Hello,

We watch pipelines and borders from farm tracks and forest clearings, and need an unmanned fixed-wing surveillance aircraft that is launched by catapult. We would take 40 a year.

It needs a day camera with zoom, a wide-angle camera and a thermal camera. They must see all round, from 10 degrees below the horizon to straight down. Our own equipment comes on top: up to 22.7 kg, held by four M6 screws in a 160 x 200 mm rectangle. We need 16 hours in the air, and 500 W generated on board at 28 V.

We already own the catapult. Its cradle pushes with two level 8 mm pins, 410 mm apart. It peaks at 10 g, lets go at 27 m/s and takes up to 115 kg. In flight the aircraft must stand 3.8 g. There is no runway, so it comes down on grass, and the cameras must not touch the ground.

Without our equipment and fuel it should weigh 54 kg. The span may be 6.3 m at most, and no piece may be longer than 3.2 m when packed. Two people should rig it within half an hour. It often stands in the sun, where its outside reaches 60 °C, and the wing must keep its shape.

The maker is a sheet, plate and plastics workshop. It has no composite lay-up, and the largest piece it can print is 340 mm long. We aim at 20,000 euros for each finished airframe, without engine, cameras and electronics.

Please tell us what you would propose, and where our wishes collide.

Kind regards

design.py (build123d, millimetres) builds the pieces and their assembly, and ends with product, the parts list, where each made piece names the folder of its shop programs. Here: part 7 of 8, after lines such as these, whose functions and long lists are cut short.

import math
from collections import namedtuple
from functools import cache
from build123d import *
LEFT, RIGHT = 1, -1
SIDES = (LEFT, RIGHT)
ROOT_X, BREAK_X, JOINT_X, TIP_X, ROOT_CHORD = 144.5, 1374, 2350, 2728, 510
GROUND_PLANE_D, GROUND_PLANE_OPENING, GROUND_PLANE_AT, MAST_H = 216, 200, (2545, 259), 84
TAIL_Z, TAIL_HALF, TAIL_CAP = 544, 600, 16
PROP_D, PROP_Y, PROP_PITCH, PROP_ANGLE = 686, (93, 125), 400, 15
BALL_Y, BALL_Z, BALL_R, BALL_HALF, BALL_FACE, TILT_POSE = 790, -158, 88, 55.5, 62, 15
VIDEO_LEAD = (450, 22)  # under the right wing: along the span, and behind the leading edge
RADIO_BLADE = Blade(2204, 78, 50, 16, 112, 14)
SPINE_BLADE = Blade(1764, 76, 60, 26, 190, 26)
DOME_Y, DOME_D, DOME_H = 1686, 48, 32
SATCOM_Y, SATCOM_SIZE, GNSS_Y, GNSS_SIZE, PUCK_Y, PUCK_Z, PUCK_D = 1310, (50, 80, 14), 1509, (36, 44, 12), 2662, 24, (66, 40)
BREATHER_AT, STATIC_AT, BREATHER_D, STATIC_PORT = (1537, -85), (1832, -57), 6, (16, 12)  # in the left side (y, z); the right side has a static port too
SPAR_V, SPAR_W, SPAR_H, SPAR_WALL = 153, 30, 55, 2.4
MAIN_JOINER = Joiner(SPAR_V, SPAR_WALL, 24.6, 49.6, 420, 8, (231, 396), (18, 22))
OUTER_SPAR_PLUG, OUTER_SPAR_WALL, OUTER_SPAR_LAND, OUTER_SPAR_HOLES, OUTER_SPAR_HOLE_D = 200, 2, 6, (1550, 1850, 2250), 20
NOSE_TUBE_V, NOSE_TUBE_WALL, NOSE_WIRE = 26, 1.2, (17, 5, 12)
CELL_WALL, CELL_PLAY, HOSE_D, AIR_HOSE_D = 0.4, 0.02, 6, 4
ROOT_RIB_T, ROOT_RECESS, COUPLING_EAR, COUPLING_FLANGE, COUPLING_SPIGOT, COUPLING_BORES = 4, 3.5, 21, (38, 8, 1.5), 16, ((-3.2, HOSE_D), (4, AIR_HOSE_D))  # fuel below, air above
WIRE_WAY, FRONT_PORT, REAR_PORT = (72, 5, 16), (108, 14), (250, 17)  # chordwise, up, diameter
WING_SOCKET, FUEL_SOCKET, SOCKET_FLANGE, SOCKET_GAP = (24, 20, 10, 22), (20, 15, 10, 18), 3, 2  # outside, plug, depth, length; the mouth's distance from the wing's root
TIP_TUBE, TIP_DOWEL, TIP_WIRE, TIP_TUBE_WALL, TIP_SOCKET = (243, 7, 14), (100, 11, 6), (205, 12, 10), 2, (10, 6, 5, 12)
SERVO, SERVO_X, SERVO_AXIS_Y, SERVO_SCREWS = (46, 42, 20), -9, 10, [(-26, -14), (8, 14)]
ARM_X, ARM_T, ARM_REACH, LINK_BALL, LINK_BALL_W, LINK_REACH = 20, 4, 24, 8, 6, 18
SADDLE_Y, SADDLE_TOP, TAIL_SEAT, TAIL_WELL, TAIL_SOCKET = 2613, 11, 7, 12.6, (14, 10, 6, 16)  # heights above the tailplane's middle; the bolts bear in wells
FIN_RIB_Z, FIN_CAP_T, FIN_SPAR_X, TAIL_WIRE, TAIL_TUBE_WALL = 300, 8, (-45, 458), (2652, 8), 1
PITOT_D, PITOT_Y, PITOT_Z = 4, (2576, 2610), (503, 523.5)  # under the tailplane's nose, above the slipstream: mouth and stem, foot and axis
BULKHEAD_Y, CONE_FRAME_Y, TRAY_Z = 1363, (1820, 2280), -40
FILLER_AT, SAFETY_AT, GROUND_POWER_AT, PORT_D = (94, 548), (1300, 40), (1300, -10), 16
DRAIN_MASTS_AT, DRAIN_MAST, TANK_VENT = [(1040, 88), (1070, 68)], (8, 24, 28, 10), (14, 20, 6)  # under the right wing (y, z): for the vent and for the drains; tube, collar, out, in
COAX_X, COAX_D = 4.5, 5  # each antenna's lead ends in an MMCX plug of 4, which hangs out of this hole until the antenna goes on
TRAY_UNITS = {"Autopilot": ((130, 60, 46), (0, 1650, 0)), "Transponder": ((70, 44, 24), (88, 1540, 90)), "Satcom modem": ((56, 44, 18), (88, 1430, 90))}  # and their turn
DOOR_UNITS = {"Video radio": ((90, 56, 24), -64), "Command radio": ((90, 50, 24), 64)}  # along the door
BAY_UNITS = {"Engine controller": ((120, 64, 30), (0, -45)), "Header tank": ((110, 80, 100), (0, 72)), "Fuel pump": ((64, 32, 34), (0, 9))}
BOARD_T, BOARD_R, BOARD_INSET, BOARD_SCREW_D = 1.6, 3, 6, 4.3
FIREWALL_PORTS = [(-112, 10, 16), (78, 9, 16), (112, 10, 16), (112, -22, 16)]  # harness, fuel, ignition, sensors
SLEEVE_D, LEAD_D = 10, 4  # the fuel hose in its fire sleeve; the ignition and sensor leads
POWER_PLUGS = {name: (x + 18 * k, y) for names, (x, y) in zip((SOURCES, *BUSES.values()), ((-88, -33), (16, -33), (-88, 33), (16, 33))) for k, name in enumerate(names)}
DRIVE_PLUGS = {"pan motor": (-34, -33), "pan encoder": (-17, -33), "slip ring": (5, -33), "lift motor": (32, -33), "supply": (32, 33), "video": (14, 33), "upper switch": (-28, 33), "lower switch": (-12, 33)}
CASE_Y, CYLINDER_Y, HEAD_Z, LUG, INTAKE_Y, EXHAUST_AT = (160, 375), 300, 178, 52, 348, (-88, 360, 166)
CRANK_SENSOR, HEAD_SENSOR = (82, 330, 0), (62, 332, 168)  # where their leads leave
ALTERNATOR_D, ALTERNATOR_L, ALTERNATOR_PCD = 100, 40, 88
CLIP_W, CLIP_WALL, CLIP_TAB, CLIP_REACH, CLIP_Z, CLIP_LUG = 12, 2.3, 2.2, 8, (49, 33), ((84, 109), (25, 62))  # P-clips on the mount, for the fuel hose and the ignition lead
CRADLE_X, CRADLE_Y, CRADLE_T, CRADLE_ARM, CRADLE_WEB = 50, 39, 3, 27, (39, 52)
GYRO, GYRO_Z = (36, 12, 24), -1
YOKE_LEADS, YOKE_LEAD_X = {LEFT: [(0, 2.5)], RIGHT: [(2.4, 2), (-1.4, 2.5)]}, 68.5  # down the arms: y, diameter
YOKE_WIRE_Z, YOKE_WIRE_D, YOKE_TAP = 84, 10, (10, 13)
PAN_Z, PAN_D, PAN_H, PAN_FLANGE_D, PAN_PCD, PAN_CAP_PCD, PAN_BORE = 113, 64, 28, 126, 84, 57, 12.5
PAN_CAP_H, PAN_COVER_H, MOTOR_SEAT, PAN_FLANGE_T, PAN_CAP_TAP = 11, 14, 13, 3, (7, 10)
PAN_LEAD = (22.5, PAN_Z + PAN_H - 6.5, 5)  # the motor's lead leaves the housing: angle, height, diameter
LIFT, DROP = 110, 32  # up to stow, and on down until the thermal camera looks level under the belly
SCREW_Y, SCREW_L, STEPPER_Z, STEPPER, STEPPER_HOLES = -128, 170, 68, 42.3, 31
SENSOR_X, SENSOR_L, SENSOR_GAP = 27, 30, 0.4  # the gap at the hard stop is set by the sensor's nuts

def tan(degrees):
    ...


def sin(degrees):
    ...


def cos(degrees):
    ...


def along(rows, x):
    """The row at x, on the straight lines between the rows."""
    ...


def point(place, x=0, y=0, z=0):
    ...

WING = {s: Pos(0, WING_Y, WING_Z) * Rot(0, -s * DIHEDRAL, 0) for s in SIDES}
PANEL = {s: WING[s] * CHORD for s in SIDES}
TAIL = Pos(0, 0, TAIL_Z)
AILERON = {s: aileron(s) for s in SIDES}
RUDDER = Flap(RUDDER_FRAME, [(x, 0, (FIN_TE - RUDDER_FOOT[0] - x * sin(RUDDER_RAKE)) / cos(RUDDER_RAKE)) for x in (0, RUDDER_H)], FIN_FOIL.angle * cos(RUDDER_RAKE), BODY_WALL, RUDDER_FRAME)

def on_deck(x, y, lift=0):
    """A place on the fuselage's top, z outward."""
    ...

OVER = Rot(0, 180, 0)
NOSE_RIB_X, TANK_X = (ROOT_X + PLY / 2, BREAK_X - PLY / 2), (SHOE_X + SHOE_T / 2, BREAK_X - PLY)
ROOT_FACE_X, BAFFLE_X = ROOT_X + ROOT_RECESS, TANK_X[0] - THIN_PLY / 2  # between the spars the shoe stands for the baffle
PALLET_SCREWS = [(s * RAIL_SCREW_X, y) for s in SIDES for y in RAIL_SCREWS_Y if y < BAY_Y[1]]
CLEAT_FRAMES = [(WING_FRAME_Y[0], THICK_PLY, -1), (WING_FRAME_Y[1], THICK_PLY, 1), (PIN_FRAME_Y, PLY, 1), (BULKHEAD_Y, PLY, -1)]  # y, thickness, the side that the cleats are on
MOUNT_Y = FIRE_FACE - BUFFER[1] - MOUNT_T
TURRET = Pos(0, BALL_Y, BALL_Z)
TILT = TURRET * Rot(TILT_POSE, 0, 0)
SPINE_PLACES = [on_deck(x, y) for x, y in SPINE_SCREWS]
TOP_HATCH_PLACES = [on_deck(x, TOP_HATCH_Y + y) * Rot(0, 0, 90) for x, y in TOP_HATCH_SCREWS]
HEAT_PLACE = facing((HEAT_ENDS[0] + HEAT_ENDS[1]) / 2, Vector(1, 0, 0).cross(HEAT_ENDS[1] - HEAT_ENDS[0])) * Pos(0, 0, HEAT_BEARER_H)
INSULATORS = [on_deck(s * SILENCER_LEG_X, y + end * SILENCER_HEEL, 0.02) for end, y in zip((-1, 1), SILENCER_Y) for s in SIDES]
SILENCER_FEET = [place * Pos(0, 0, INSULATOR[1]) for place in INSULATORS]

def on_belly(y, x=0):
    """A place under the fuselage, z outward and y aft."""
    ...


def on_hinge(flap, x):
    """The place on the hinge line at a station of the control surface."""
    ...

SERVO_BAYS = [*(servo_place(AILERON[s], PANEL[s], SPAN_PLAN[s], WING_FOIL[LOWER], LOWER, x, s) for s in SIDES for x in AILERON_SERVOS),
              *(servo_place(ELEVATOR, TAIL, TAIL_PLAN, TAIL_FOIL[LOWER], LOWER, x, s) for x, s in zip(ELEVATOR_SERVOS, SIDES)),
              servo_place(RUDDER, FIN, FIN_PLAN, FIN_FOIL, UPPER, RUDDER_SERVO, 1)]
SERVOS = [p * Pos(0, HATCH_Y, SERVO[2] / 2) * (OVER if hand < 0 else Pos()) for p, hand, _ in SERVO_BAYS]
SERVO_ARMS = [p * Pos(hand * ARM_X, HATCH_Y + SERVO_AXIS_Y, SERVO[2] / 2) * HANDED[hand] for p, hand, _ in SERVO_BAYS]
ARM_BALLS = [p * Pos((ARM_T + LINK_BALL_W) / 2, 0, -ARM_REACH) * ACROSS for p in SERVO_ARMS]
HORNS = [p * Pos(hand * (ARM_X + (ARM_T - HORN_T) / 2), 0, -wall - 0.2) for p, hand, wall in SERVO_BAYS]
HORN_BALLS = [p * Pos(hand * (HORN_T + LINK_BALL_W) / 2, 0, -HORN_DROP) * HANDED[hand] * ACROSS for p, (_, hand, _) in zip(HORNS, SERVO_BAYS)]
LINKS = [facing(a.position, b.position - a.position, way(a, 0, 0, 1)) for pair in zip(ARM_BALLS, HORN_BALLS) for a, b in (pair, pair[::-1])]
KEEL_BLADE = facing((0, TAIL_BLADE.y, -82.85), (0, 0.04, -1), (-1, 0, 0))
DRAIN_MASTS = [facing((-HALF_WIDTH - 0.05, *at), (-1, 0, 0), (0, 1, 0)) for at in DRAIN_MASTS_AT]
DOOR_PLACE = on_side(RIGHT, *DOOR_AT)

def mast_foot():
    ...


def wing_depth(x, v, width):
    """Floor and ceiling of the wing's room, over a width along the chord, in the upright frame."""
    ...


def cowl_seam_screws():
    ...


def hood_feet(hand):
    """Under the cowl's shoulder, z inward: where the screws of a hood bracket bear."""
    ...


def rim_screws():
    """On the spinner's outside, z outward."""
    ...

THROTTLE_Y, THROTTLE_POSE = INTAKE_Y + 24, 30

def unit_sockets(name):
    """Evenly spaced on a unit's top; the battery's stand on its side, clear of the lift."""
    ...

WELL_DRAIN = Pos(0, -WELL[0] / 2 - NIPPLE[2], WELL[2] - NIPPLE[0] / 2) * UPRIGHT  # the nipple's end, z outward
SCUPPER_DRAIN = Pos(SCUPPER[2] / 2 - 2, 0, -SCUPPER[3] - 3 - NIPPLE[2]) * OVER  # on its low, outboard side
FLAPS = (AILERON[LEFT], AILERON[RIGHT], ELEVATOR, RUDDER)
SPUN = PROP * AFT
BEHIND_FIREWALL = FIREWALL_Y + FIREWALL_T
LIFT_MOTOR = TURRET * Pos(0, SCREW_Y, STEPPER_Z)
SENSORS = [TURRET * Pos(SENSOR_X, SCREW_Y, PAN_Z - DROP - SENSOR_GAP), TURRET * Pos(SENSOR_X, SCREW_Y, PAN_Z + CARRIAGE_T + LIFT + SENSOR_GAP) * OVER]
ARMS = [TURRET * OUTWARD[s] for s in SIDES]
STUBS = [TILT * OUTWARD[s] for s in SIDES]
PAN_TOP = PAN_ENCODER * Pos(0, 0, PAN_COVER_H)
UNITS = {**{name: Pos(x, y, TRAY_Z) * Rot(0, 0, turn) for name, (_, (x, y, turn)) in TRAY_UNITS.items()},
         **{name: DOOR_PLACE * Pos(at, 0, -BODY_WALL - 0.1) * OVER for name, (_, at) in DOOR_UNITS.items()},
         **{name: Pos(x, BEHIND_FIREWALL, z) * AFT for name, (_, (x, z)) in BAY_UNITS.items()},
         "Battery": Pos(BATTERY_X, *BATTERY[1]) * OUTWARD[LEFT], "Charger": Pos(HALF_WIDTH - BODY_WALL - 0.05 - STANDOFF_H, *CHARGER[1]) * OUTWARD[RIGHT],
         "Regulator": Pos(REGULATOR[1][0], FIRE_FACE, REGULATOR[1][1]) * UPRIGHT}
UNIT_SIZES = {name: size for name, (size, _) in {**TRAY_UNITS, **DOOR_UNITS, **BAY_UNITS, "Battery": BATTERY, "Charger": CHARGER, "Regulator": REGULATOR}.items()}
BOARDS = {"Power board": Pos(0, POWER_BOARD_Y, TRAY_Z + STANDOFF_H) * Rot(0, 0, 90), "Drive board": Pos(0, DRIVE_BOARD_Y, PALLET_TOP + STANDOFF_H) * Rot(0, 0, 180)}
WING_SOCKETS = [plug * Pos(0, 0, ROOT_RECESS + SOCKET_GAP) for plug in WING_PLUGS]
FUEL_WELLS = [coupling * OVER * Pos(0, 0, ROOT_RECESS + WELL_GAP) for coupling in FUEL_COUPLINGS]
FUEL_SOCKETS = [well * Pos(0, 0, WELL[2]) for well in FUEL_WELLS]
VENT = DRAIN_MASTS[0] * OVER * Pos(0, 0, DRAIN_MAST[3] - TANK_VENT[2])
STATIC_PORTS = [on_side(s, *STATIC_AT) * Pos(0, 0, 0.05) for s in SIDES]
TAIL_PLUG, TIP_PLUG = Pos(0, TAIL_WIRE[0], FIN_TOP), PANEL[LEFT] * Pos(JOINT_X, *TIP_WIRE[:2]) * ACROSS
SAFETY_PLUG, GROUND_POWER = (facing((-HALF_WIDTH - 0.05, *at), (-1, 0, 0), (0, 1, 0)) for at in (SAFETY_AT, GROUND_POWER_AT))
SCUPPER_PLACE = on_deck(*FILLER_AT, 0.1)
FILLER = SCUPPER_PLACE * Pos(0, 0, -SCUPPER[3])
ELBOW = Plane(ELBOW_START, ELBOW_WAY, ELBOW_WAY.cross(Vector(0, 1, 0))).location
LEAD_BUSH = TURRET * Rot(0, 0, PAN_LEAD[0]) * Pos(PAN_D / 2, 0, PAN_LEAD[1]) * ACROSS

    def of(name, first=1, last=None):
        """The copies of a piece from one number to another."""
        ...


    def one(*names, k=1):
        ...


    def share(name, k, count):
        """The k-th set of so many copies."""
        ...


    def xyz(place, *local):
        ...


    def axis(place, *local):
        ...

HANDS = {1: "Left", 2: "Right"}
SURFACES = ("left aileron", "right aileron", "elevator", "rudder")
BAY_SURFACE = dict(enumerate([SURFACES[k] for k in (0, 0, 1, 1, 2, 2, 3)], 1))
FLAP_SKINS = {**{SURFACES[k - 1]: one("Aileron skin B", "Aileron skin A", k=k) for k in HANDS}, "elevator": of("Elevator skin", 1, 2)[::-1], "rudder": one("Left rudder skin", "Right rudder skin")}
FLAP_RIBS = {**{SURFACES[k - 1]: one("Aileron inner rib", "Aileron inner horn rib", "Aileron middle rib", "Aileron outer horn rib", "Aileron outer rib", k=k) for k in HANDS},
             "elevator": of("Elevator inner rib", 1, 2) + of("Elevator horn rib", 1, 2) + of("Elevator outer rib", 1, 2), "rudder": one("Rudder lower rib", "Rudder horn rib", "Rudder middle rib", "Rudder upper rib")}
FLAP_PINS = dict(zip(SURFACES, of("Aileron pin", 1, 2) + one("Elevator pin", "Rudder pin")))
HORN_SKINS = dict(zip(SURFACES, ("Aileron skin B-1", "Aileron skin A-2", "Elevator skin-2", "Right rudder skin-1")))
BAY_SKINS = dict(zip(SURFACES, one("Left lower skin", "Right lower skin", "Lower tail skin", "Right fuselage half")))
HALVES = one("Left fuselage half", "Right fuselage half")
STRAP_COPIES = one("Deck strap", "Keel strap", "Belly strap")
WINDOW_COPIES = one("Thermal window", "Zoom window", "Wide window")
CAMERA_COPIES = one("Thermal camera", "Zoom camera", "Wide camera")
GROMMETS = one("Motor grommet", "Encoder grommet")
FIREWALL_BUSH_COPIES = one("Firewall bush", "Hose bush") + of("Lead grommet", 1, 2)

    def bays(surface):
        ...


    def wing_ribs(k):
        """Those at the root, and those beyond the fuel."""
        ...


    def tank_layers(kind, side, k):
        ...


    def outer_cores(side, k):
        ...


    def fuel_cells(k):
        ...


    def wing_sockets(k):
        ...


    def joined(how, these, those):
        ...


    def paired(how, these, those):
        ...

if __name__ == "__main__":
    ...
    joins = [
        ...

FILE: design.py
        ["Exhaust clamp-1", "Exhaust bellows-1", "clamp"], ["Exhaust lagging-1", "Exhaust bellows-1", "tie"], ["Exhaust wrap-1", "Engine-1", "tie"], ["Heat plate-1", "Pipe steady-1", "weld"], ["Spine nose-1", "Spine fairing-1", "weld"],
        *paired("weld", one("Exhaust elbow", "Silencer shell", "Silencer shell", "Silencer rear", "Tail pipe"), one("Silencer shell", "Silencer front", "Silencer rear", "Tail pipe", "Exhaust nozzle")),
        *joined("glue", of("Carriage"), of("Guide bush", 1, 4)),  # here and in the turret: retaining compound
        *paired("glue", of("Main bearing outer ring", 1, 3) + of("Top bearing outer ring"), of("Pan housing") + of("Yoke arm", 1, 2) + of("Pan cap")),
        *paired("glue", of("Main bearing inner ring", 1, 3) + of("Top bearing inner ring"), of("Pan shaft") + of("Tilt stub", 1, 2) + of("Pan shaft")),
        *paired("glue", of("Gimbal stator", 1, 2) + of("Gimbal rotor", 1, 2), one("Pan housing", "Yoke arm", "Pan shaft", "Tilt stub")),
        *paired("glue", one("Pan encoder reader", "Pan encoder ring", "Slip ring body", "Slip ring rotor"), one("Pan cap", "Pan shaft", "Pan cover", "Pan shaft")),
        *paired("glue", one("Tilt encoder reader", "Tilt encoder ring"), one("Yoke arm", "Tilt stub", k=2)),
        *joined("glue", of("Front ball shell"), WINDOW_COPIES), ["Desiccant-1", "Camera cradle-1", "glue"], *paired("press", of("Tilt seal", 1, 2), of("Tilt stub", 1, 2)),
        *paired("glue", of("Cheek gasket", 1, 2) + GROMMETS, 2 * of("Yoke arm", 1, 2)),
    ]
    for k, hand in HANDS.items():
        skins, tips = one(f"{hand} lower skin", f"{hand} upper skin"), one(f"{hand} lower tip skin", f"{hand} upper tip skin")
        joins += [[*skins, "glue"], *joined("glue", skins, sum(wing_ribs(k), []) + one("Main spar", "Outer spar", "Rear spar", "Aileron spar", "Wire conduit", "Launch shoe", "Trailing core", k=k))]
        for side, skin_copy in zip(("lower", "upper"), skins):
            joins += joined("glue", [skin_copy], tank_layers("core", side, k) + outer_cores(side, k)) + paired("glue", tank_layers("core", side, k), tank_layers("liner", side, k))
            joins += joined("glue", outer_cores(side, k)[1:], one("Middle rib", "Outer rib", k=k))
        joins += joined("glue", one("Outer spar", "Aileron spar", k=k), one("Middle rib", "Outer rib", k=k)) + [[skins[0], f"Outer rib-{k}", "glue"]]
        joins += [[*tips, "glue"], *joined("glue", tips, one("Tip root rib", "Tip end rib", k=k) + of(f"{hand} winglet")), [tips[0], f"Tip lug-{k}", "glue"]]
        joins += joined("glue", of("Outer spar", k), share("Spar bush", k, 3))
        joins += joined("glue", of("Main spar", k), one("Outer spar", "Launch shoe", k=k)) + paired("glue", one("Rear spar", "End rib", "Root nose rib", k=k), one("Launch shoe", "Tip dowel", "Wing plug", k=k))
        joins += paired("clamp", share("Neck clamp", k, 2), fuel_cells(k)) + joined("glue", of("Tip tube", k), one("Outer rib", "End rib", k=k)) + joined("glue", of("Aileron spar", k), share("Hinge arm", k, 3))
        joins += joined("glue", skins[:1], of(f"{hand} access plate") + share("Cover strip", k, 2) + of("Video antenna") * (k == 2))
        joins += joined("glue", [HALVES[k - 1]], wing_sockets(k) + share("Longeron", k, 2) + of(f"{hand} root fairing")) + joined("glue", of("Yoke arm", k), share("Bridge dowel", k, 2))
    for name in SURFACES:
        joins += [[*FLAP_SKINS[name], "glue"], *joined("glue", FLAP_SKINS[name], FLAP_RIBS[name])]
        joins += [[FLAP_PINS[name], FLAP_RIBS[name][-1], "glue"]]  # retaining compound, so that the pin turns in the metal arms; the pieces at its ends shut it in
        joins += [join for k in bays(name) for join in ([HORN_SKINS[name], f"Control horn-{k}", "glue"], [BAY_SKINS[name], f"Servo frame-{k}", "glue"])]

    # ------------------------------------------------------------ motion

    def hinge(name, on, moves, place, local, limits=None):
        return {"name": name, "type": "hinge", "on": on, "moves": moves, "at": xyz(place), "axis": axis(place, *local), **({"range": limits} if limits else {})}

    X, Y, Z = (1, 0, 0), (0, 1, 0), (0, 0, 1)
    joints = [
        hinge("propeller", "airframe", "propeller", Pos(0, PROP_Y[1], 0), Y),
        hinge("throttle", "airframe", "butterfly", Pos(0, THROTTLE_Y, HEAD_Z), Z, [-THROTTLE_POSE, 80 - THROTTLE_POSE]),
        *(hinge(name, "airframe", name, on_hinge(flap, sum(row[0] for row in flap.rows) / len(flap.rows)), X, [-throw, throw]) for name, flap, throw in zip(SURFACES, FLAPS, (20, 20, 25, 25))),
        *(hinge(f"servo {k}", "airframe", f"servo arm {k}", place, X, [-45, 45]) for k, place in enumerate(SERVO_ARMS, 1)),
        *({"name": f"rod end {k}", "type": "ball", "on": f"servo arm {k}", "moves": f"push rod {k}", "at": xyz(place), "axis": axis(place, *Z), "range": [-10, 10]} for k, place in enumerate(ARM_BALLS, 1)),
        {"name": "lift", "type": "slide", "on": "airframe", "moves": "carriage", "at": xyz(TURRET, 0, 0, PAN_Z), "axis": list(Z), "range": [-DROP, LIFT]},
        hinge("lead screw", "airframe", "lead screw", LIFT_MOTOR, Z),
        hinge("pan", "carriage", "yoke", TURRET * Pos(0, 0, PAN_Z), Z),
        hinge("tilt", "yoke", "ball", TURRET, X, [-20 - TILT_POSE, 120 - TILT_POSE]),
    ]

    def servo_drive(name, flap):
        """The horn is longer or shorter than the servo's arm by this ratio."""
        ball, count = (flap.hinge.inverse() * HORN_BALLS[bays(name)[-1] - 1]).position, len(bays(name))
        ratio = math.floor(10 * math.hypot(ball.Y, ball.Z) / ARM_REACH) / 10
        # Ailerons and elevator have two servos each, of which the first is named
        return {"joint": name, "by": one("Servo", "Servo arm", k=bays(name)[0]), "rated": round(1.5 * count * ratio, 1), "peak": round(3 * count * ratio, 1), "speed": 150}

    drives = [
        {"joint": "propeller", "by": one("Engine", "Crankshaft"), "rated": 11, "peak": 13, "speed": 6500 * 6},
        {"joint": "throttle", "by": one("Throttle body", "Throttle butterfly"), "rated": 0.3, "peak": 0.6, "speed": 300},
        *(servo_drive(name, flap) for name, flap in zip(SURFACES, FLAPS)),
        {"joint": "lift", "by": one("Lift motor", "Lead screw"), "rated": 200, "peak": 200, "speed": 20},
        {"joint": "pan", "by": one("Gimbal stator", "Gimbal rotor"), "rated": 0.25, "peak": 0.6, "speed": 120},
        {"joint": "tilt", "by": one("Gimbal stator", "Gimbal rotor", k=2), "rated": 0.25, "peak": 0.6, "speed": 120},
    ]

    # ------------------------------------------------------------ order of assembly

    UP, DOWN, FORE, BACK, PORT, STARBOARD = Z, (0, 0, -1), (0, -1, 0), Y, X, (-1, 0, 0)

    def put(copies, local=UP, travel=100, frame=Pos()):
        return {"put": [copies] if isinstance(copies, str) else copies, "from": axis(frame, *local), "travel": travel}

    def each(copies, places, local=UP, travel=30):
        return [put(copy, local, travel, place) for copy, place in zip(copies, places)]

    def led(copies, frame, *moves):
        """In by several straight moves, given from its place outward."""
        return {"put": copies, "path": [axis(frame, *move) for move in moves]}

    def group(name, first, *steps):
        return {"group": name, "steps": [{"put": [first] if isinstance(first, str) else first}, *steps]}

    def flap_group(name, flap):
        lower, upper = FLAP_SKINS[name]
        return group(name, lower, put(FLAP_RIBS[name], UP, 60, flap.frame), put(upper, UP, 60, flap.frame), *(put(f"Control horn-{k}", DOWN, 30, HORNS[k - 1]) for k in bays(name)))

    def servo_groups(k):
        bay = SERVO_BAYS[k - 1][0]
        ends = [one("Link socket", "Link ball", k=n) for n in (2 * k - 1, 2 * k)]
        return [group(f"servo {k}", f"Servo hatch-{k}", put(one("Servo", "Servo arm", k=k), UP, 50, bay), put(share("Servo screw", k, 2), DOWN, 20, bay)),
                group(f"link {k}", f"Push rod-{k}", *each(ends, LINKS[2 * k - 2:], DOWN, 20))]

    def fit_servos(name):
        steps = []
        for k in bays(name):
            bay, balls = SERVO_BAYS[k - 1][0], (ARM_BALLS[k - 1], HORN_BALLS[k - 1])
            steps += [put(f"@servo {k}", DOWN, 50, bay), put(share("Hatch screw", k, 4), DOWN, 20, bay), put(f"@link {k}", UP, 30, balls[0])]
            steps += each(share("Link screw", k, 2), balls, UP, 20) + each(share("Link nut", k, 2), balls, DOWN, 10)
        return steps

    def wing_groups(k, s):
        hand, name, flap, out, inboard = HANDS[k], SURFACES[k - 1], AILERON[s], (s, 0, 0), (-s, 0, 0)
        left = lambda *steps: steps * (s == LEFT)
        return [
            group(f"spar {k}", f"Main spar-{k}", put(f"Outer spar-{k}", out, OUTER_SPAR_PLUG + 30, WING[s]), put(share("Spar bush", k, 3), FORE, 30)),
            group(f"hinge spar {k}", f"Aileron spar-{k}", put(share("Hinge arm", k, 3), FORE, 60, flap.hinge)),
            group(f"tip {k}", f"{hand} lower tip skin-1", put(one("Tip root rib", "Tip end rib", k=k), UP, 60, PANEL[s]), put([f"{hand} winglet-1", f"Tip lug-{k}"], UP, 60, PANEL[s]), *left(put("Tip plug-1", inboard, 30, PANEL[s])),
                  put(f"{hand} upper tip skin-1", UP, 60, PANEL[s]), *left(put("Ground plane-1", UP, 30, PANEL[s]), put("Mast antenna-1", UP, 30, PANEL[s]))),
            group(f"upper skin {k}", f"{hand} upper skin-1", put(tank_layers("core", "upper", k) + outer_cores("upper", k), DOWN, 60, WING[s]), put(tank_layers("liner", "upper", k), DOWN, 60, WING[s])),
            group(f"wing {k}", f"{hand} lower skin-1", put(one("Rear spar", "Wire conduit", k=k), UP, 100, WING[s]), put(f"Launch shoe-{k}", UP, 100, WING[s]), put(f"@spar {k}", UP, 100, WING[s]),
                  put(wing_ribs(k)[0] + of("Trailing core", k), UP, 100, WING[s]), *(put(tank_layers(kind, "lower", k), UP, 100, WING[s]) for kind in ("core", "liner")),
                  led(fuel_cells(k), WING[s], (s * (TANK_X[0] - ROOT_FACE_X), 0, 0), (0, 0, 100)), *(put(share(piece, k, 2), inboard, 60, WING[s]) for piece in ("Neck clamp", "Fuel coupling")),
                  put(share("Coupling screw", k, 4) + of("Wing plug", k), inboard, 30, WING[s]), put(outer_cores("lower", k), UP, 100, WING[s]),
                  put(f"@hinge spar {k}", UP, 100, flap.frame if s == LEFT else flap.frame * OVER), put(wing_ribs(k)[1] + one("Middle rib", "Outer rib", k=k), UP, 100, WING[s]), *left(put("Tip socket-1", out, 30, PANEL[s])),
                  *(put(f"Servo frame-{n}", UP, 60, WING[s]) for n in bays(name)), put(f"@upper skin {k}", UP, 100, WING[s]), put(f"@{name}", BACK, 60, flap.hinge), put(FLAP_PINS[name], PORT, 1000, flap.hinge), *fit_servos(name),
                  put(one("Tip tube", "Tip dowel", k=k), out, 600, WING[s]), put(f"@tip {k}", out, 400, WING[s]), put(f"Tip screw-{k}", DOWN, 30, WING[s]),
                  put(of(f"{hand} access plate") + share("Cover strip", k, 2) + of("Video antenna") * (s == RIGHT), DOWN, 20, WING[s]))]

    def fit_half(k, s):
        """What goes into a fuselage half while it lies open."""
        inboard, nutplates = (-s, 0, 0), [(f"Nutplate-{n}", p) for n, p in enumerate(SPINE_PLACES + TOP_HATCH_PLACES, 1) if p.position.X * s > 0]
        return [put(share("Longeron", k, 2), inboard, 200), *each(*zip(*nutplates), DOWN), put(wing_sockets(k), inboard, 30, WING[s]), put(f"{HANDS[k]} root fairing-1", (s, 0, 1), 30),
                put(share("Fuel socket", k, 2), inboard, 30, WING[s]), put(f"Static port-{k}", DOWN, 30, STATIC_PORTS[k - 1])]

    def cleated(n, frame):
        """A frame with the two cleats that take the rails."""
        near, far = (BACK, FORE) if CLEAT_FRAMES[n - 1][2] > 0 else (FORE, BACK)
        return group(f"frame {n}", frame, put(share("Rail cleat", n, 2), near, 30), *(put(share(name, n, 4), far, 30) for name in ("Cleat washer", "Cleat screw")))

    def rail_group(k, s, *steps):
        return group(f"rail {k}", f"Bay rail-{k}", put(f"Firewall cleat-{k}", UP, 30), put(f"Rail screw-{2 * len(CLEAT_FRAMES) + k}", (s, 0, 0), 20), *steps)

    # Skins and halves are bonded lying in cradles cast from their forming tools, with pegs for spars, ribs and frames; a mandrel through the hinge bores keeps them in line
    order = [
        *(flap_group(name, flap) for name, flap in zip(SURFACES, FLAPS)),
        *(g for k in BAY_SURFACE for g in servo_groups(k)),
        *wing_groups(1, LEFT), *wing_groups(2, RIGHT),
        group("tail spar", "Tail spar-1", put(of("Hinge arm", 7, 10), FORE, 60)),
        group("tail frame", "Tail tube-1", put("Tail saddle-1", PORT, 700), put("Tail plug-1", DOWN, 20), *(put(f"{rib}-{k}", (s, 0, 0), 600) for rib in ("Inner tail rib", "Outer tail rib") for k, s in enumerate(SIDES, 1))),
        group("tailplane", "Lower tail skin-1", put("@tail frame"), put("@tail spar"), put(of("Servo frame", 5, 6)), put("Upper tail skin-1"), put("@elevator", BACK, 60), put("Elevator pin-1", PORT, 1250),
              *(put(f"{name}-{k}", (s, 0, 0), 30) for name in ("Tail cap", "Pin screw") for k, s in enumerate(SIDES, 1)), *fit_servos("elevator"), put("Puck base-1", UP, 30), put("Tail puck antenna-1", UP, 30)),
        group("fin spar", "Fin spar-1", put(of("Hinge arm", 11, 13), FORE, 60, RUDDER.hinge)),
        *(cleated(n, frame) for n, frame in enumerate(of("Wing frame", 1, 2) + one("Pin frame", "Bulkhead"), 1)),
        group("battery tray", "Battery tray-1", put(of("Battery stud", 1, 2), STARBOARD, 30)),
        rail_group(1, LEFT), rail_group(2, RIGHT, put("@battery tray", UP, 30), put("Shelf screw-1", STARBOARD, 30), put("Battery tray nut-1", PORT, 20)),
        group("carry-through", "Wing joiner-1", put("@frame 1", FORE, 30), put("@frame 2", BACK, 30), put(of("Joiner washer", 1, 2), FORE, 30), put(of("Joiner bolt", 1, 2), FORE, 80),
              put(of("Joiner washer", 3, 4), BACK, 30), put(of("Joiner nut", 1, 2), BACK, 30), put(of("Joiner post", 1, 2), BACK, 30), put(of("Front post screw", 1, 2), FORE, 60),
              put("Rear joiner-1", BACK, 30), put("@frame 3", BACK, 30), put(of("Post washer", 1, 2), BACK, 30), put(of("Rear post screw", 1, 2), BACK, 40)),
        group("firewall", "Firewall-1", put("Fire shield-1", FORE, 30), put(of("Cowl bracket", 1, 4) + FIREWALL_BUSH_COPIES + of("Nutplate", 17, 22), FORE, 30), put(of("Bracket screw", 1, 4) + of("Nutplate", 23, 24), BACK, 30),
              put(of("Engine buffer", 1, 4), FORE, 30), put(of("Buffer washer", 1, 4), BACK, 30), put(of("Buffer nut", 1, 4), BACK, 30),
              put("Regulator-1", FORE, 30), put(of("Firewall screw", 7, 8), FORE, 30), put(one(*BAY_UNITS), BACK, 30), put(of("Firewall screw", 1, 6), BACK, 30)),
        group("tray", "Avionics tray-1", put(of("Nutplate", 11, 16), DOWN, 30), put(one(*TRAY_UNITS) + of("Standoff", 1, 6)), put("Power board-1"), put(of("Tray screw", 1, 6) + of("Board screw", 1, 6))),
        group("door", "Avionics door-1", put(one(*DOOR_UNITS), DOWN, 30, DOOR_PLACE), put(of("Radio screw", 1, 4), UP, 20, DOOR_PLACE), put(of("Radio nut", 1, 4), DOWN, 30, DOOR_PLACE)),
        group("right half", "Right fuselage half-1", *fit_half(2, RIGHT), put("Door frame-1", PORT, 200), put("Servo frame-7", PORT, 60), put(one("Safety plug", "Ground power socket") + of("Drain mast", 1, 2), STARBOARD, 30),
              put("Tank vent-1", PORT, 30)),
        group("heat plate", "Heat plate-1", put("Pipe steady-1", UP, 30, HEAT_PLACE)),
        group("spine", "Spine fairing-1", put("Spine nose-1", FORE, 30)),
        group("engine", one("Engine", "Crankshaft"), put(of("Crank key", 1, 2), PORT, 30, SPUN), put("Prop hub-1", FORE, 60), put("Crank washer-1", FORE, 30), put("Crank bolt-1", FORE, 30),
              put(one("Alternator stator", "Alternator rotor"), BACK, 60), put(of("Alternator screw", 1, 3) + of("Crank washer", 2), BACK, 60), put("Crank bolt-2", BACK, 30),
              put(one("Throttle body", "Throttle butterfly"), BACK, 30), put(of("Throttle screw", 1, 2), BACK, 100), put(of("Engine post", 1, 4), BACK, 100), put("Engine mount-1", BACK, 30),
              put(of("Engine bolt", 1, 4), BACK, 120), put("Exhaust bellows-1", BACK, 30), put(of("Exhaust screw", 1, 2), BACK, 16), put("Exhaust lagging-1", BACK, 280), put("Exhaust clamp-1", BACK, 30),
              {"put": ["Exhaust wrap-1"], "in_place": "wound"}, put(one("Hose clip", "Lead clip"), FORE, 20), put(of("Clip screw", 1, 2), FORE, 20)),
        group("exhaust", "Silencer shell-1", put("Silencer front-1", FORE, 30), put("Silencer rear-1", BACK, 30), put("Tail pipe-1", BACK, 120), put("Exhaust nozzle-1", BACK, 30),
              put("Exhaust elbow-1", STARBOARD, 60, ELBOW)),
        group("left cowl", "Left cowl half-1", put(of("Cowl tab", 1, 3), STARBOARD, 40), put("Left gill-1", PORT, 30), put("Left hood bracket-1", UP, 30), *each(of("Hood bracket screw", 1, 2), hood_feet(LEFT))),
        group("right cowl", "Right cowl half-1", put("Right gill-1", STARBOARD, 30), put("Right hood bracket-1", UP, 30), *each(of("Hood bracket screw", 3, 4), hood_feet(RIGHT))),
        group("front shell", "Front ball shell-1", put(WINDOW_COPIES, FORE, 20, TILT)),
        group("ball", "Camera cradle-1", put(CAMERA_COPIES + of("Gyro module"), FORE, 100, TILT), put(of("Camera screw", 1, 6), BACK, 20, TILT), *each(of("Tilt stub", 1, 2), STUBS), *each([share("Stub screw", k, 3) for k in HANDS], STUBS),
              *each(of("Tilt seal", 1, 2), STUBS, UP, 40), put("Desiccant-1", BACK, 20, TILT), put("Rear ball shell-1", BACK, 100, TILT), put(of("Shell screw", 1, 2), BACK, 60, TILT),
              put(of("Seam cord", 1, 2), FORE, 100, TILT), put("@front shell", FORE, 100, TILT), put(of("Seam screw", 1, 4), BACK, 100, TILT)),
        *(group(f"arm {k}", f"Yoke arm-{k}", put(one("Main bearing inner ring", "Main bearing outer ring", k=k + 1), DOWN, 20, ARMS[k - 1]), put(f"Cable bush-{k}", UP, 20, ARMS[k - 1]),
                put(share("Bridge dowel", k, 2), UP, 20), put(f"Cheek gasket-{k}", UP, 20, ARMS[k - 1]), put(GROMMETS[k - 1], UP, 20, ARMS[k - 1])) for k in HANDS),
        group("bridge", "Yoke bridge-1", put("Pan shaft-1", UP, 30), put(of("Pan shaft screw", 1, 4), DOWN, 30)),
        group("carriage", "Carriage-1", put(of("Guide bush", 1, 4) + of("Isolator", 1, 4) + of("Snubber post", 1, 4), UP, 40),
              *(put(copies, UP, 40) for copies in (of("Pan housing"), of("Isolator nut", 1, 4), of("Isolator washer", 1, 4), of("Housing screw", 1, 4))),
              put(one("Main bearing inner ring", "Main bearing outer ring"), DOWN, 20), put("Lead bush-1", UP, 20, LEAD_BUSH)),
        group("pan cap", "Pan cap-1", put(one("Top bearing inner ring", "Top bearing outer ring"), UP, 20)),

        group("turret", "@ball", *each(["@arm 1", "@arm 2"], ARMS), put(one("Gimbal stator", "Gimbal rotor", k=2), PORT, 30), put(one("Tilt encoder reader", "Tilt encoder ring"), STARBOARD, 30),
              put("@bridge", UP, 30), put(of("Bridge screw", 1, 4), UP, 30), *each(of("Yoke cheek", 1, 2), ARMS, UP, 40), *each([share("Cheek screw", k, 2) for k in HANDS], ARMS),
              put("@carriage", UP, 60), put(one("Gimbal stator", "Gimbal rotor"), UP, 50), put("@pan cap", UP, 30), put("Circlip-1", UP, 20), put(one("Pan encoder reader", "Pan encoder ring"), UP, 20),
              put("Pan cover-1", UP, 30), put(of("Pan cap screw", 1, 4), UP, 40), put(one("Slip ring body", "Slip ring rotor"), UP, 40)),
        group("lift drive", "Motor stand-1", put(one("Lift motor", "Lead screw", "Lead nut"), DOWN, 220), put(of("Motor screw", 1, 4), UP, 20), put("Limit switch-1", UP, 30), put("Switch nut-1", UP, 30), put("Switch nut-2", DOWN, 20)),
        group("top frame", "Top frame-1", put("Limit switch-2", UP, 30), put("Switch nut-3", UP, 30), put("Switch nut-4", DOWN, 20)),
        group("pallet", "Pallet-1", put("Belly ramp-1", DOWN, 30), put(of("Turret well") + of("Standoff", 7, 10) + of("Payload bearer", 1, 2), UP, 30), put(of("Bearer screw", 1, 4), DOWN, 30),
              put("@lift drive", UP, 30), put(of("Stand screw", 1, 4), DOWN, 30), put(of("Stand nut", 1, 4), UP, 30), put("Drive board-1", UP, 30), put(of("Board screw", 7, 10), UP, 30),
              put(of("Guide rod", 1, 4), UP, 30), put(of("Guide screw", 1, 4), DOWN, 30), put(of("Stop sleeve", 1, 4), UP, 250),
              put("@turret", UP, 350), put(of("Lead nut screw", 1, 2), UP, 30), put("@top frame", UP, 30), put(of("Lift stay", 1, 2), UP, 30),
              put(of("Top frame screw", 1, 2) + of("Stay screw", 1, 2), UP, 30), put(of("Stand screw", 5, 6), DOWN, 30), put(of("Stand nut", 5, 6), UP, 30)),
        {"put": ["Left fuselage half-1"]}, *fit_half(1, LEFT), *(put(copies, STARBOARD, 150) for copies in (of("Standoff", 11, 12), of("Charger"), of("Charger screw", 1, 2))),
        put("Scupper-1", UP, 30, FILLER), put("Fuel filler-1", UP, 30, FILLER), put("Filler cap-1", UP, 30, FILLER), put(STRAP_COPIES, STARBOARD, 40),
        put("@carry-through", STARBOARD, 600, WING[LEFT]), put("@frame 4", STARBOARD, 300), put(one("Cone frame", "Tail frame"), STARBOARD, 300), put("@tray", STARBOARD, 300),
        put("@fin spar", STARBOARD, 60), put(one("Fin rib", "Fin cap", "Keel rib"), STARBOARD, 60), put("Tail socket-1", UP, 30),
        *(step for k, s in enumerate(SIDES, 1) for step in (put(f"@rail {k}", (-s, 0, 0), 100), led(of("Rail screw", k, 2 * len(CLEAT_FRAMES))[::2], Pos(), (-s * 40, 0, 0), (0, 0, 60), (-400, 0, 0)))),
        put("@firewall", FORE, 120), put(of("Firewall cleat screw", 1, 2) + of("Battery tray screw", 1, 2), FORE, 30), put(of("Battery tray nut", 2, 3), BACK, 20),
        put("@right half", STARBOARD, 450, WING[RIGHT]), led(of("Bay sill"), Pos(), (0, -30, 0), (0, 0, -60)),
        led(of("Battery"), Pos(), (14, 0, 0), (0, 14, 0), (34, 0, 0), (0, 0, -130)), led(of("Battery nut", 1, 2), Pos(), (60, 0, 0), (0, 0, -130)),
        put("@rudder", BACK, 60, RUDDER.hinge), put("Rudder pin-1", PORT, 500, RUDDER.hinge), *fit_servos("rudder"), put("Pitot tube-1", UP, 30), put("@tailplane", UP, 60),
        *(put(of(name, 1, 2), UP, 60) for name in ("Tail washer", "Tail bolt")),
        put("@door", UP, 50, DOOR_PLACE), put(of("Door screw", 1, 6), UP, 20, DOOR_PLACE), put("Top hatch-1", UP, 30), *each(of("Deck screw", 7, 10), TOP_HATCH_PLACES),
        put(one("Front bearer", "Rear bearer", "Heat mat", "GNSS antenna", "Spine antenna"), UP, 30), put(one("Belly antenna", "Radio antenna", "Keel antenna"), DOWN, 30),
        *each(of("Insulator", 1, 4), INSULATORS), *(step for name in ("Insulator washer", "Insulator screw") for step in each(of(name, 1, 4), INSULATORS, DOWN)),
        put("@exhaust", UP, 100), *each(of("Silencer screw", 1, 2) + of("Silencer shoulder screw", 1, 2), SILENCER_FEET),
        put("@heat plate", BACK, 40), put(of("Heat plate screw", 1, 4) + of("Heat plate front screw", 1, 2), UP, 20, HEAT_PLACE),
        put("Satcom antenna-1", UP, 30), put("@spine", UP, 150), *each(of("Deck screw", 1, 6), SPINE_PLACES),
        put("@engine", FORE, 300), put(of("Mount nut", 1, 4), FORE, 30),
        put("Backplate-1", FORE, 40), put("Propeller-1", FORE, 40), put("Prop washer-1", FORE, 30), put(of("Prop bolt", 1, 6), FORE, 70), put("Spinner post-1", FORE, 30),
        put("Spinner-1", FORE, 130), put("Nose cup-1", FORE, 30), put("Spinner bolt-1", FORE, 90), *each(of("Rim screw", 1, 8), [SPUN * place for place in rim_screws()]),
        put("@left cowl", PORT, 200), put(of("Cowl screw", 1, 2), PORT, 20), put("@right cowl", STARBOARD, 200), put(of("Cowl screw", 3, 4), STARBOARD, 20), *each(of("Cowl seam screw", 1, 3), cowl_seam_screws()),
        led(of("Hood"), Pos(), (0, -36, 4), (-13, 0, 8), (0, 0, 150)), put("Hood screw-1", PORT, 60), put("Hood screw-2", STARBOARD, 60),
        put("@pallet", DOWN, 300), put(of("Runner", 1, 2), DOWN, 20), put(of("Pallet screw", 1, len(PALLET_SCREWS)), DOWN, 20),
        *(step for k, s in enumerate(SIDES, 1) for step in (put(f"@wing {k}", (s, 0, 0), 320, WING[s]), *(put(share(name, k, 2), DOWN, 30, WING[s]) for name in ("Wing washer", "Wing bolt", "Rear wing washer", "Rear wing bolt")))),
    ]

    # ------------------------------------------------------------ wiring and hoses

    def cable(d, *corners, finish="black rubber", body="airframe"):
        """A run through corners, each rounded. A name among them is the body that carries the corners after it."""
        run = []
        for corner in corners:
            if isinstance(corner, str):
                body = corner
            else:
                run.append((body, Vector(corner)))
        legs = [b - a for (_, a), (_, b) in zip(run, run[1:])]
        through = [(*run[0], legs[0])]
        for k, ((name, p), a, b) in enumerate(zip(run[1:], legs, legs[1:])):
            back = min(3.5 * d * tan(a.get_angle(b) / 2) + 1, a.length / (2.05 if k else 1.05), b.length / (2.05 if k < len(legs) - 2 else 1.05))
            through += [(name, p - a.normalized() * back, a), (name, p + b.normalized() * back, b)]
        return {"d": d, "finish": finish, "through": [[name, xyz(Pos(p)), axis(Pos(), *v.normalized())] for name, p, v in [*through, (*run[-1], legs[-1])]]}

    def socket(name, lead, out=28):
        """Out of one of a unit's sockets."""
        return [point(UNITS[name] * unit_sockets(name)[lead], 0, 0, z) for z in (1, out)]

    def plug(board, name, top):
        """Down from a height into a board's socket."""
        p = point(BOARDS[board], *{**POWER_PLUGS, **DRIVE_PLUGS}[name], BOARD_T)
        return [(p.X, p.Y, top), p]

    def trunk(side, y, z):
        """Aft along the payload bay's side and through the bulkhead."""
        return [(side * TRUNK_X, y, z), (side * TRUNK_X, BULKHEAD_Y + 17, z)]

    def to_board(side, y, z, name):
        return [*trunk(side, y, z), *plug("Power board", name, z)]

    def off_the_pallet(start, x, z):
        """Up between the lift's stays, then out over the battery."""
        return [*start, (x, 590, -62), (x, 622, z), *trunk(RIGHT, 700, z)]

    def into_servo(k):
        return [point(SERVOS[k - 1], SERVO_X - SERVO[0] / 2 - x) for x in (22, 0)]

    def in_wing(s, spar_hole, dv, dw):
        """From the root's plug forward into the conduit and along it, then aft through the outer spar."""
        height = sum(wing_depth(spar_hole, SPAR_V, MAIN_JOINER.wide)) / 2
        lane = [(ROOT_X + 14, WIRE_WAY), (ROOT_X + 36 - dv, WIRE_WAY), (ROOT_X + 36 - dv, NOSE_WIRE), (BREAK_X + 40, NOSE_WIRE)]
        return [*(point(PANEL[s], s * x, v + dv, w + dw) for x, (v, w, _) in lane), *(point(WING[s], s * spar_hole, SPAR_V + v, height) for v in (-50, 40))]

    def from_wing(n, bore, out):
        """Inboard from a fuel socket's lower bore (0) or its upper one (1)."""
        return [point(FUEL_SOCKETS[n], 0, COUPLING_BORES[bore][0], FUEL_SOCKET[3] + z) for z in (0, out)]

    def from_well(n, down):
        return [point(FUEL_WELLS[n] * WELL_DRAIN, 0, 0, z) for z in (0, down)]

    def from_scupper(down):
        return [point(SCUPPER_PLACE * SCUPPER_DRAIN, 0, 0, z) for z in (0, down)]

    def on_drain(y):
        """On the drain, which falls aft along the bay's right side."""
        y, x, z = along(DRAIN_RUN, y)
        return x, y, z

    def vent_hoses(n, y):
        """Across from one wing's bladder to the other's, and the corners of a branch from there down to the vent's level."""
        row = FUEL_SOCKETS[n].position.Y
        return [*from_wing(n, 1, 8), *((s * 90, row, VENT_Z) for s in SIDES), *from_wing(n + 2, 1, 8)[::-1]], [(-60, row, VENT_Z), (VENT_X, y, VENT_Z), (VENT_X, y, VENT.position.Z)]

    def through_clip(n, d, top):
        """Forward out of the firewall, then up through a clip on the engine's mount."""
        (x, z, _), y = FIREWALL_PORTS[n], MOUNT_Y - d / 2 - CLIP_WALL
        return [(x, y, z), (x, y, top)]

    def to_tail(x, z):
        return [(x, CONE_FRAME_Y[0], z), (x, 2440, z)]

    def up_the_fin(x, y):
        return [(x, 2584 + y, 120), (x, 2584 + y, FIN_RIB_Z + 30), *(point(TAIL_PLUG, x, y, -TAIL_SOCKET[3] - z) for z in (30, 0))]

    def through_skin(place, x=COAX_X, y=0, deep=30):
        return [point(place, x, y, -deep), point(place, x, y, 0.2)]

    def in_turret(*corners):
        return [point(TURRET, *p) for p in corners]

    def down_the_yoke(s, n, *corners):
        y, d = YOKE_LEADS[s][n]
        return d, *in_turret((2 * s, y, PAN_Z + PAN_H + 1), (2 * s, y, 92), (s * 42, y, 92), (s * 52, y, YOKE_WIRE_Z), (s * 72, y, YOKE_WIRE_Z), (s * 71, y, 68), (s * YOKE_LEAD_X, y, 58), (s * YOKE_LEAD_X, y, 37), (s * 79, y, 29), *corners)

    def to_carriage(name, x):
        """The service loop that follows the lift, then along the carriage's top."""
        return [*plug("Drive board", name, 8)[::-1], (x, 598, 8), "carriage", *in_turret((x, SCREW_Y - 34, PAN_Z + 14), (x, -78, PAN_Z + 14))]

    TRUNK_X, HOSE_X, HOSE_Z, HOSE, COAX = 107, 96, 78, "#c8a020 rubber", "#8a6a4a rubber"
    VENT_X, VENT_Z, DRAIN_RUN, STATIC_TEE = -103, 141, [(612, -118, 92), (842, -118, 80), (872, -108, 78), (DRAIN_MASTS_AT[1][0], -108, DRAIN_MASTS_AT[1][1])], (24, 1840, -15)
    FRONT_VENT, REAR_VENT = vent_hoses(0, 848), vent_hoses(1, 1016)
    # Rails. The 500 W alternator feeds the regulator: 28 V, 18 A, to the power board. The ground power socket and, through the safety plug, the 25.9 V battery
    #   each back it through a diode. The charger (3 A) refills the battery at 2 A. Every plug of the board has its own fuse and one of three terminated RS-485 buses.
    #   Servos 28 V, 1.2 A each at their peak, with their own drivers and sensors: left wing 4 A (bus A), right wing 4 A (B), left elevator 2 A (A), right elevator 2 A (B), rudder 2 A (A).
    #   Engine 28 V 4 A (A): through the safety plug, which stops the engine, to the engine controller. This reads the crank and head sensors, and drives ignition, injector, throttle servo and fuel pump.
    #   Avionics 28 V: autopilot 1 A on each bus, transponder 1 A (B), command radio 1 A (B), satcom modem 1 A (C), video radio 2 A (C). Each antenna has its own port.
    #   Turret 28 V 7 A (C): to the drive board, which drives the lift stepper (1.5 A) and the pan and tilt motors (1.9 A peak), reads both encoders and both limit switches, and makes 12 V 1 A and 5 V.
    #   Tilt motor, tilt encoder and gyro module are wired through the slip ring; the module sends its rates on the serial line, and puts one camera at a time on the video line.
    #   Payload 28 V 4 A (C): a free plug on the power board.
    cables = [
        cable(5, (0, CASE_Y[1] + ALTERNATOR_L, -43), (0, 436, -43), (38, 420, -80), *socket("Regulator", "in", 36)[::-1]),
        cable(5, *socket("Regulator", "out"), (-112, 423, -90), (-112, 423, 6.5), (-112, 520, 6.5), *to_board(RIGHT, 600, 6.5, "generator")),
        cable(5, *socket("Battery", "out", 31), (-TRUNK_X, 720, -2), (-TRUNK_X, 1150, -2), (-96, 1200, -2), *(point(SAFETY_PLUG, -5, 0, z) for z in (-48, -16))),
        *(cable(d, *(point(SAFETY_PLUG, 3, v, z) for z in (-16, -52)), (-90, 1400, top), *plug("Power board", name, top)) for d, v, top, name in ((5, 3, 56, "battery"), (4, -3, 64, "safety plug"))),
        cable(5, *(point(GROUND_POWER, 0, 0, z) for z in (-16, -62)), (-70, 1390, 0), *plug("Power board", "ground power", 0)),
        cable(3, *socket("Charger", "in", 16), (100, 600, -20), *to_board(LEFT, 700, -2, "charger")),
        cable(3, *socket("Battery", "charge", 27), (-90, 575, -6), (90, 575, -6), *socket("Charger", "out", 18)[::-1]),
        cable(5, *socket("Engine controller", "supply", 34), *to_board(LEFT, 600, 6.5, "engine")),
        cable(5, *socket("Engine controller", "throttle"), (-112, 550, 13.5), (-112, 430, 13.5), (-112, 430, 100), (-42, 410, 100), (-42, 410, 207), (-42, THROTTLE_Y, 207), (-18, THROTTLE_Y, 207)),
        cable(LEAD_D, *socket("Engine controller", "ignition", 18), (112, 540, 10), *through_clip(2, LEAD_D, 112), (50, 436, 112), (50, 400, 170), (104, 370, 180), (104, CYLINDER_Y + 20, HEAD_Z + 8), (82, CYLINDER_Y + 20, HEAD_Z + 8)),
        cable(LEAD_D, *socket("Engine controller", "sensors", 26), (112, 548, -22), (112, 400, -22), *(Vector(CRANK_SENSOR) + (x, 0, 0) for x in (24, 0))),
        cable(2.5, (112, 430, -22), (112, 400, -22), (100, 366, 96), (56, 366, 100), (56, 366, 150), *(Vector(HEAD_SENSOR) + (x, y, 0) for x, y in ((16, 22), (16, 0), (0, 0)))),  # out of the sensors' sleeve
        cable(3, *socket("Engine controller", "pump", 16), (-48, 538, 9), (-48, 512, 9), (-32, 512, 9)),
        *(cable(4, *socket(name, lead, out), *plug("Power board", to, top)) for name, lead, out, to, top in (
            ("Autopilot", "bus A", 36, "autopilot A", 42), ("Autopilot", "bus B", 44, "autopilot B", 50), ("Autopilot", "bus C", 18, "autopilot C", 20), ("Transponder", "supply", 36, "transponder", 20),
            ("Satcom modem", "supply", 36, "satcom modem", 14), ("Video radio", "supply", 24, "video radio", 30), ("Command radio", "supply", 34, "command radio", 38))),
        *(cable(5, *(point(p, 0, 0, WING_SOCKET[3] + z) for z in (0, 19)), (s * TRUNK_X, p.position.Y, 48), *to_board(s, 900, 48, f"{HANDS[k].lower()} wing")[1:]) for k, (s, p) in enumerate(zip(SIDES, WING_SOCKETS), 1)),
        *(cable(4, *in_wing(s, hole, dv, -1.5), *into_servo(k)) for s, first in zip(SIDES, (1, 3)) for k, hole, dv in zip((first, first + 1), OUTER_SPAR_HOLES, (2.3, -2.3))),
        cable(3, *plug("Power board", "rudder", 26)[::-1], *to_tail(-9, 26), *into_servo(7)),
        *(cable(3, *plug("Power board", f"{HANDS[k].lower()} elevator", z)[::-1], *to_tail(3 * s, z), *up_the_fin(3 * s, -1)) for k, s, z in zip(HANDS, SIDES, (30, 34))),
        *(cable(3, point(TAIL_PLUG, 3 * s, -1, 8), *(point(TAIL, s * x, y, w) for x, y, w in ((3, TAIL_WIRE[0] - 1, 0), (122, TAIL_WIRE[0] - 1, 0), (136, 2662, 12), (138, 2694, 12))), *into_servo(k)) for k, s in zip((5, 6), SIDES)),
        cable(5, *off_the_pallet(plug("Drive board", "supply", -88)[::-1], -54, 14), (-70, 1440, 14), *plug("Power board", "turret", 14)),
        cable(2.5, *off_the_pallet(plug("Drive board", "video", -88)[::-1], -47, 21), (-74, 1440, 21), *socket("Video radio", "video in", 34)[::-1], finish=COAX),
        cable(3, *plug("Drive board", "lift motor", -76)[::-1], (-14, 600, -76), (-14, 600, -98), (-14, BALL_Y + SCREW_Y - STEPPER / 2, -98)),
        cable(3, *plug("Drive board", "lower switch", -98)[::-1], (SENSOR_X, 600, -98), (SENSOR_X, 640, -98), (SENSOR_X, 640, -126), *(point(SENSORS[0], 0, 0, -SENSOR_L - z) for z in (18.6, 0))),
        cable(3, *plug("Drive board", "upper switch", -88)[::-1], (56, 602, -60), (56, 602, 121), *(point(SENSORS[1], 0, 0, -SENSOR_L - z) for z in (16, 0))),
        cable(3, *to_carriage("pan motor", -14), *in_turret((42, -60, PAN_LEAD[1] - 3), (63, -26, PAN_LEAD[1] - 3), *((r * cos(PAN_LEAD[0]), r * sin(PAN_LEAD[0]), PAN_LEAD[1]) for r in (62, 22.5)))),
        cable(2.5, *to_carriage("pan encoder", -22), *in_turret((-14, -66, 182), (12, 12, 182), (12, 12, PAN_Z + PAN_H + PAN_CAP_H + 5))),
        cable(4, *to_carriage("slip ring", -30), *in_turret((-28, -62, 188), (0, 0, 188)), point(PAN_TOP, 0, 0, 2)),
        cable(*down_the_yoke(LEFT, 0, (79, 0, 22.5)), body="yoke"),
        cable(*down_the_yoke(RIGHT, 0, (-79, 2, 25), (-76, 2, 21.5)), body="yoke"),
        cable(*down_the_yoke(RIGHT, 1, (-80.5, 0, 16), (-80.5, 0, 0)), "ball", *(point(TILT, *p) for p in ((-36, 0, 0), (-36, 24, GYRO_Z), (-GYRO[0] / 2, 24, GYRO_Z))), body="yoke"),
        *(cable(2, *(point(TILT, x, y, w) for y, w in ((CRADLE_Y - CRADLE_T - GYRO[2], GYRO_Z), (2, GYRO_Z), (2, z))), body="ball") for x, z in ((0, 6), (10, -8), (-10, -8))),
        cable(2.5, *(point(WING_SOCKETS[1], -6, 0, WING_SOCKET[3] + z) for z in (0, 14)), *trunk(RIGHT, 806, 27), (-84, 1430, 27), *socket("Video radio", "front blade", 24)[::-1], finish=COAX),
        cable(2.5, *(point(PANEL[RIGHT], -x, v, w) for x, v, w in ((ROOT_X + 14, 75, 7.5), (ROOT_X + 36, 75, 7.5), (ROOT_X + 36, 22.7, 7.5), (VIDEO_LEAD[0], 22.7, 7.5), (VIDEO_LEAD[0], 22.7, -8.5))), finish=COAX),
        cable(3, *socket("Video radio", "rear blade", 24), (-70, 1700, 14), (-20, 1900, 10), *through_skin(on_belly(RADIO_BLADE.y + 36), -COAX_X, deep=40), finish=COAX),
        cable(3, *socket("Command radio", "spine blade", 24), *through_skin(on_deck(0, SPINE_BLADE.y + 30)), finish=COAX),
        cable(3, *socket("Command radio", "keel blade", 30), *to_tail(8, 18), *through_skin(KEEL_BLADE, -COAX_X, 36, 60), finish=COAX),
        cable(3, *socket("Autopilot", "deck GNSS", 70), *through_skin(on_deck(0, GNSS_Y)), finish=COAX),
        cable(2.5, *socket("Autopilot", "tail GNSS", 34), *to_tail(0, 40), *up_the_fin(0, 2.2), finish=COAX),
        cable(2.5, point(TAIL_PLUG, 0, 2.2, 8), (0, TAIL_WIRE[0] + 2.2, TAIL_Z + PUCK_Z), finish=COAX),
        cable(3, *socket("Satcom modem", "antenna", 90), *through_skin(on_deck(0, SATCOM_Y), deep=45), finish=COAX),
        cable(3, *socket("Transponder", "dome", 32), (70, 1720, 16), (70, 1720, -66), *through_skin(on_belly(DOME_Y), -COAX_X), finish=COAX),
        cable(2.5, *socket("Transponder", "mast", 72), *trunk(LEFT, 846, 56)[::-1], *(point(WING_SOCKETS[0], -6, 0, WING_SOCKET[3] + z) for z in (14, 0)), finish=COAX),
        cable(2.5, *in_wing(LEFT, OUTER_SPAR_HOLES[2], 0, 2.5), *(point(TIP_PLUG, 0, 0, z) for z in (-40, -TIP_SOCKET[3])), finish=COAX),
        cable(2.5, *(point(TIP_PLUG, 0, 0, z) for z in (10, 30)), *(point(PANEL[LEFT], JOINT_X + x, v, w) for x, v, w in ((45, 228, 20), (60, GROUND_PLANE_AT[1], 19), (120, GROUND_PLANE_AT[1], 4))),
              point(PANEL[LEFT], *GROUND_PLANE_AT, 4), point(PANEL[LEFT] * mast_foot()), finish=COAX),
        *(cable(HOSE_D, *from_wing(n, 0, 21), (s * HOSE_X, FUEL_SOCKETS[n].position.Y, HOSE_Z), (s * HOSE_X, 636, HOSE_Z), *socket("Header tank", s)[::-1], finish=HOSE) for s, n in zip(SIDES, (1, 3))),
        *(cable(HOSE_D, *from_wing(n, 0, 21), (s * HOSE_X, FUEL_SOCKETS[n].position.Y, HOSE_Z), finish=HOSE) for s, n in zip(SIDES, (0, 2))),  # to a tee in the rear row's hose
        cable(HOSE_D, point(FILLER, 0, 0, -12), (*FILLER_AT, 85), (UNIT_SIZES["Header tank"][0] / 2, FILLER_AT[1], 85), finish=HOSE),
        # The bladders' air lines meet in tees at the one vent; the scupper and the four wells drain through tees to the second mast
        *(cable(AIR_HOSE_D, *run, finish=HOSE) for run in (FRONT_VENT[0], REAR_VENT[0], REAR_VENT[1], [*FRONT_VENT[1], (VENT_X, *tuple(VENT.position)[1:]), point(VENT, 0, 0, TANK_VENT[1])])),
        cable(AIR_HOSE_D, *from_scupper(16), (106, DRAIN_RUN[0][0], 96), *(on_drain(y) for y, _, _ in DRAIN_RUN), point(DRAIN_MASTS[1], 0, 0, -DRAIN_MAST[3]), finish=HOSE),
        *(cable(AIR_HOSE_D, *from_well(n, 30), on_drain(FUEL_WELLS[n].position.Y), finish=HOSE) for n in (2, 3)),
        *(cable(AIR_HOSE_D, *from_well(n, 14), *((s * 100, FUEL_WELLS[n].position.Y + aside, 103 + s) for s in SIDES), from_well(n + 2, 16)[1], finish=HOSE) for n, aside in ((0, 10), (1, -10))),
        # A static port on each side, joined so that sideslip cancels; the hoses rise from them, and shed water
        *(cable(4, *(point(port, 0, 0, -STATIC_PORT[1] - z) for z in (0, 20)), Vector(STATIC_TEE) + (s * 22, 0, 0), STATIC_TEE, finish="white rubber") for s, port in zip(SIDES, STATIC_PORTS)),
        cable(4, STATIC_TEE, Vector(STATIC_TEE) - (0, 70, 0), (STATIC_TEE[0], 1700, 20), *socket("Autopilot", "static", 14)[::-1], finish="white rubber"),
        cable(4, (0, PITOT_Y[1], PITOT_Z[0]), (0, PITOT_Y[1], 470), (0, 2542, FIN_RIB_Z + 30), (0, 2542, 120), *to_tail(8, 46)[::-1], *socket("Autopilot", "pitot", 40)[::-1], finish="white rubber"),
        cable(HOSE_D, (-20, 560, 32), *socket("Fuel pump", "in", 34)[::-1], finish=HOSE),
        # Ahead of the firewall the pressure hose wears a fire sleeve, and is clipped well away from the ignition lead, which has its own clip
        cable(HOSE_D, *socket("Fuel pump", "out", 34), (78, 560, 9), (78, BEHIND_FIREWALL, 9), finish=HOSE),
        cable(SLEEVE_D, (78, BEHIND_FIREWALL, 9), *through_clip(1, SLEEVE_D, 90), *((0, INTAKE_Y + 13, z) for z in (90, HEAD_Z - 38)), finish="#b5451b rubber"),
    ]
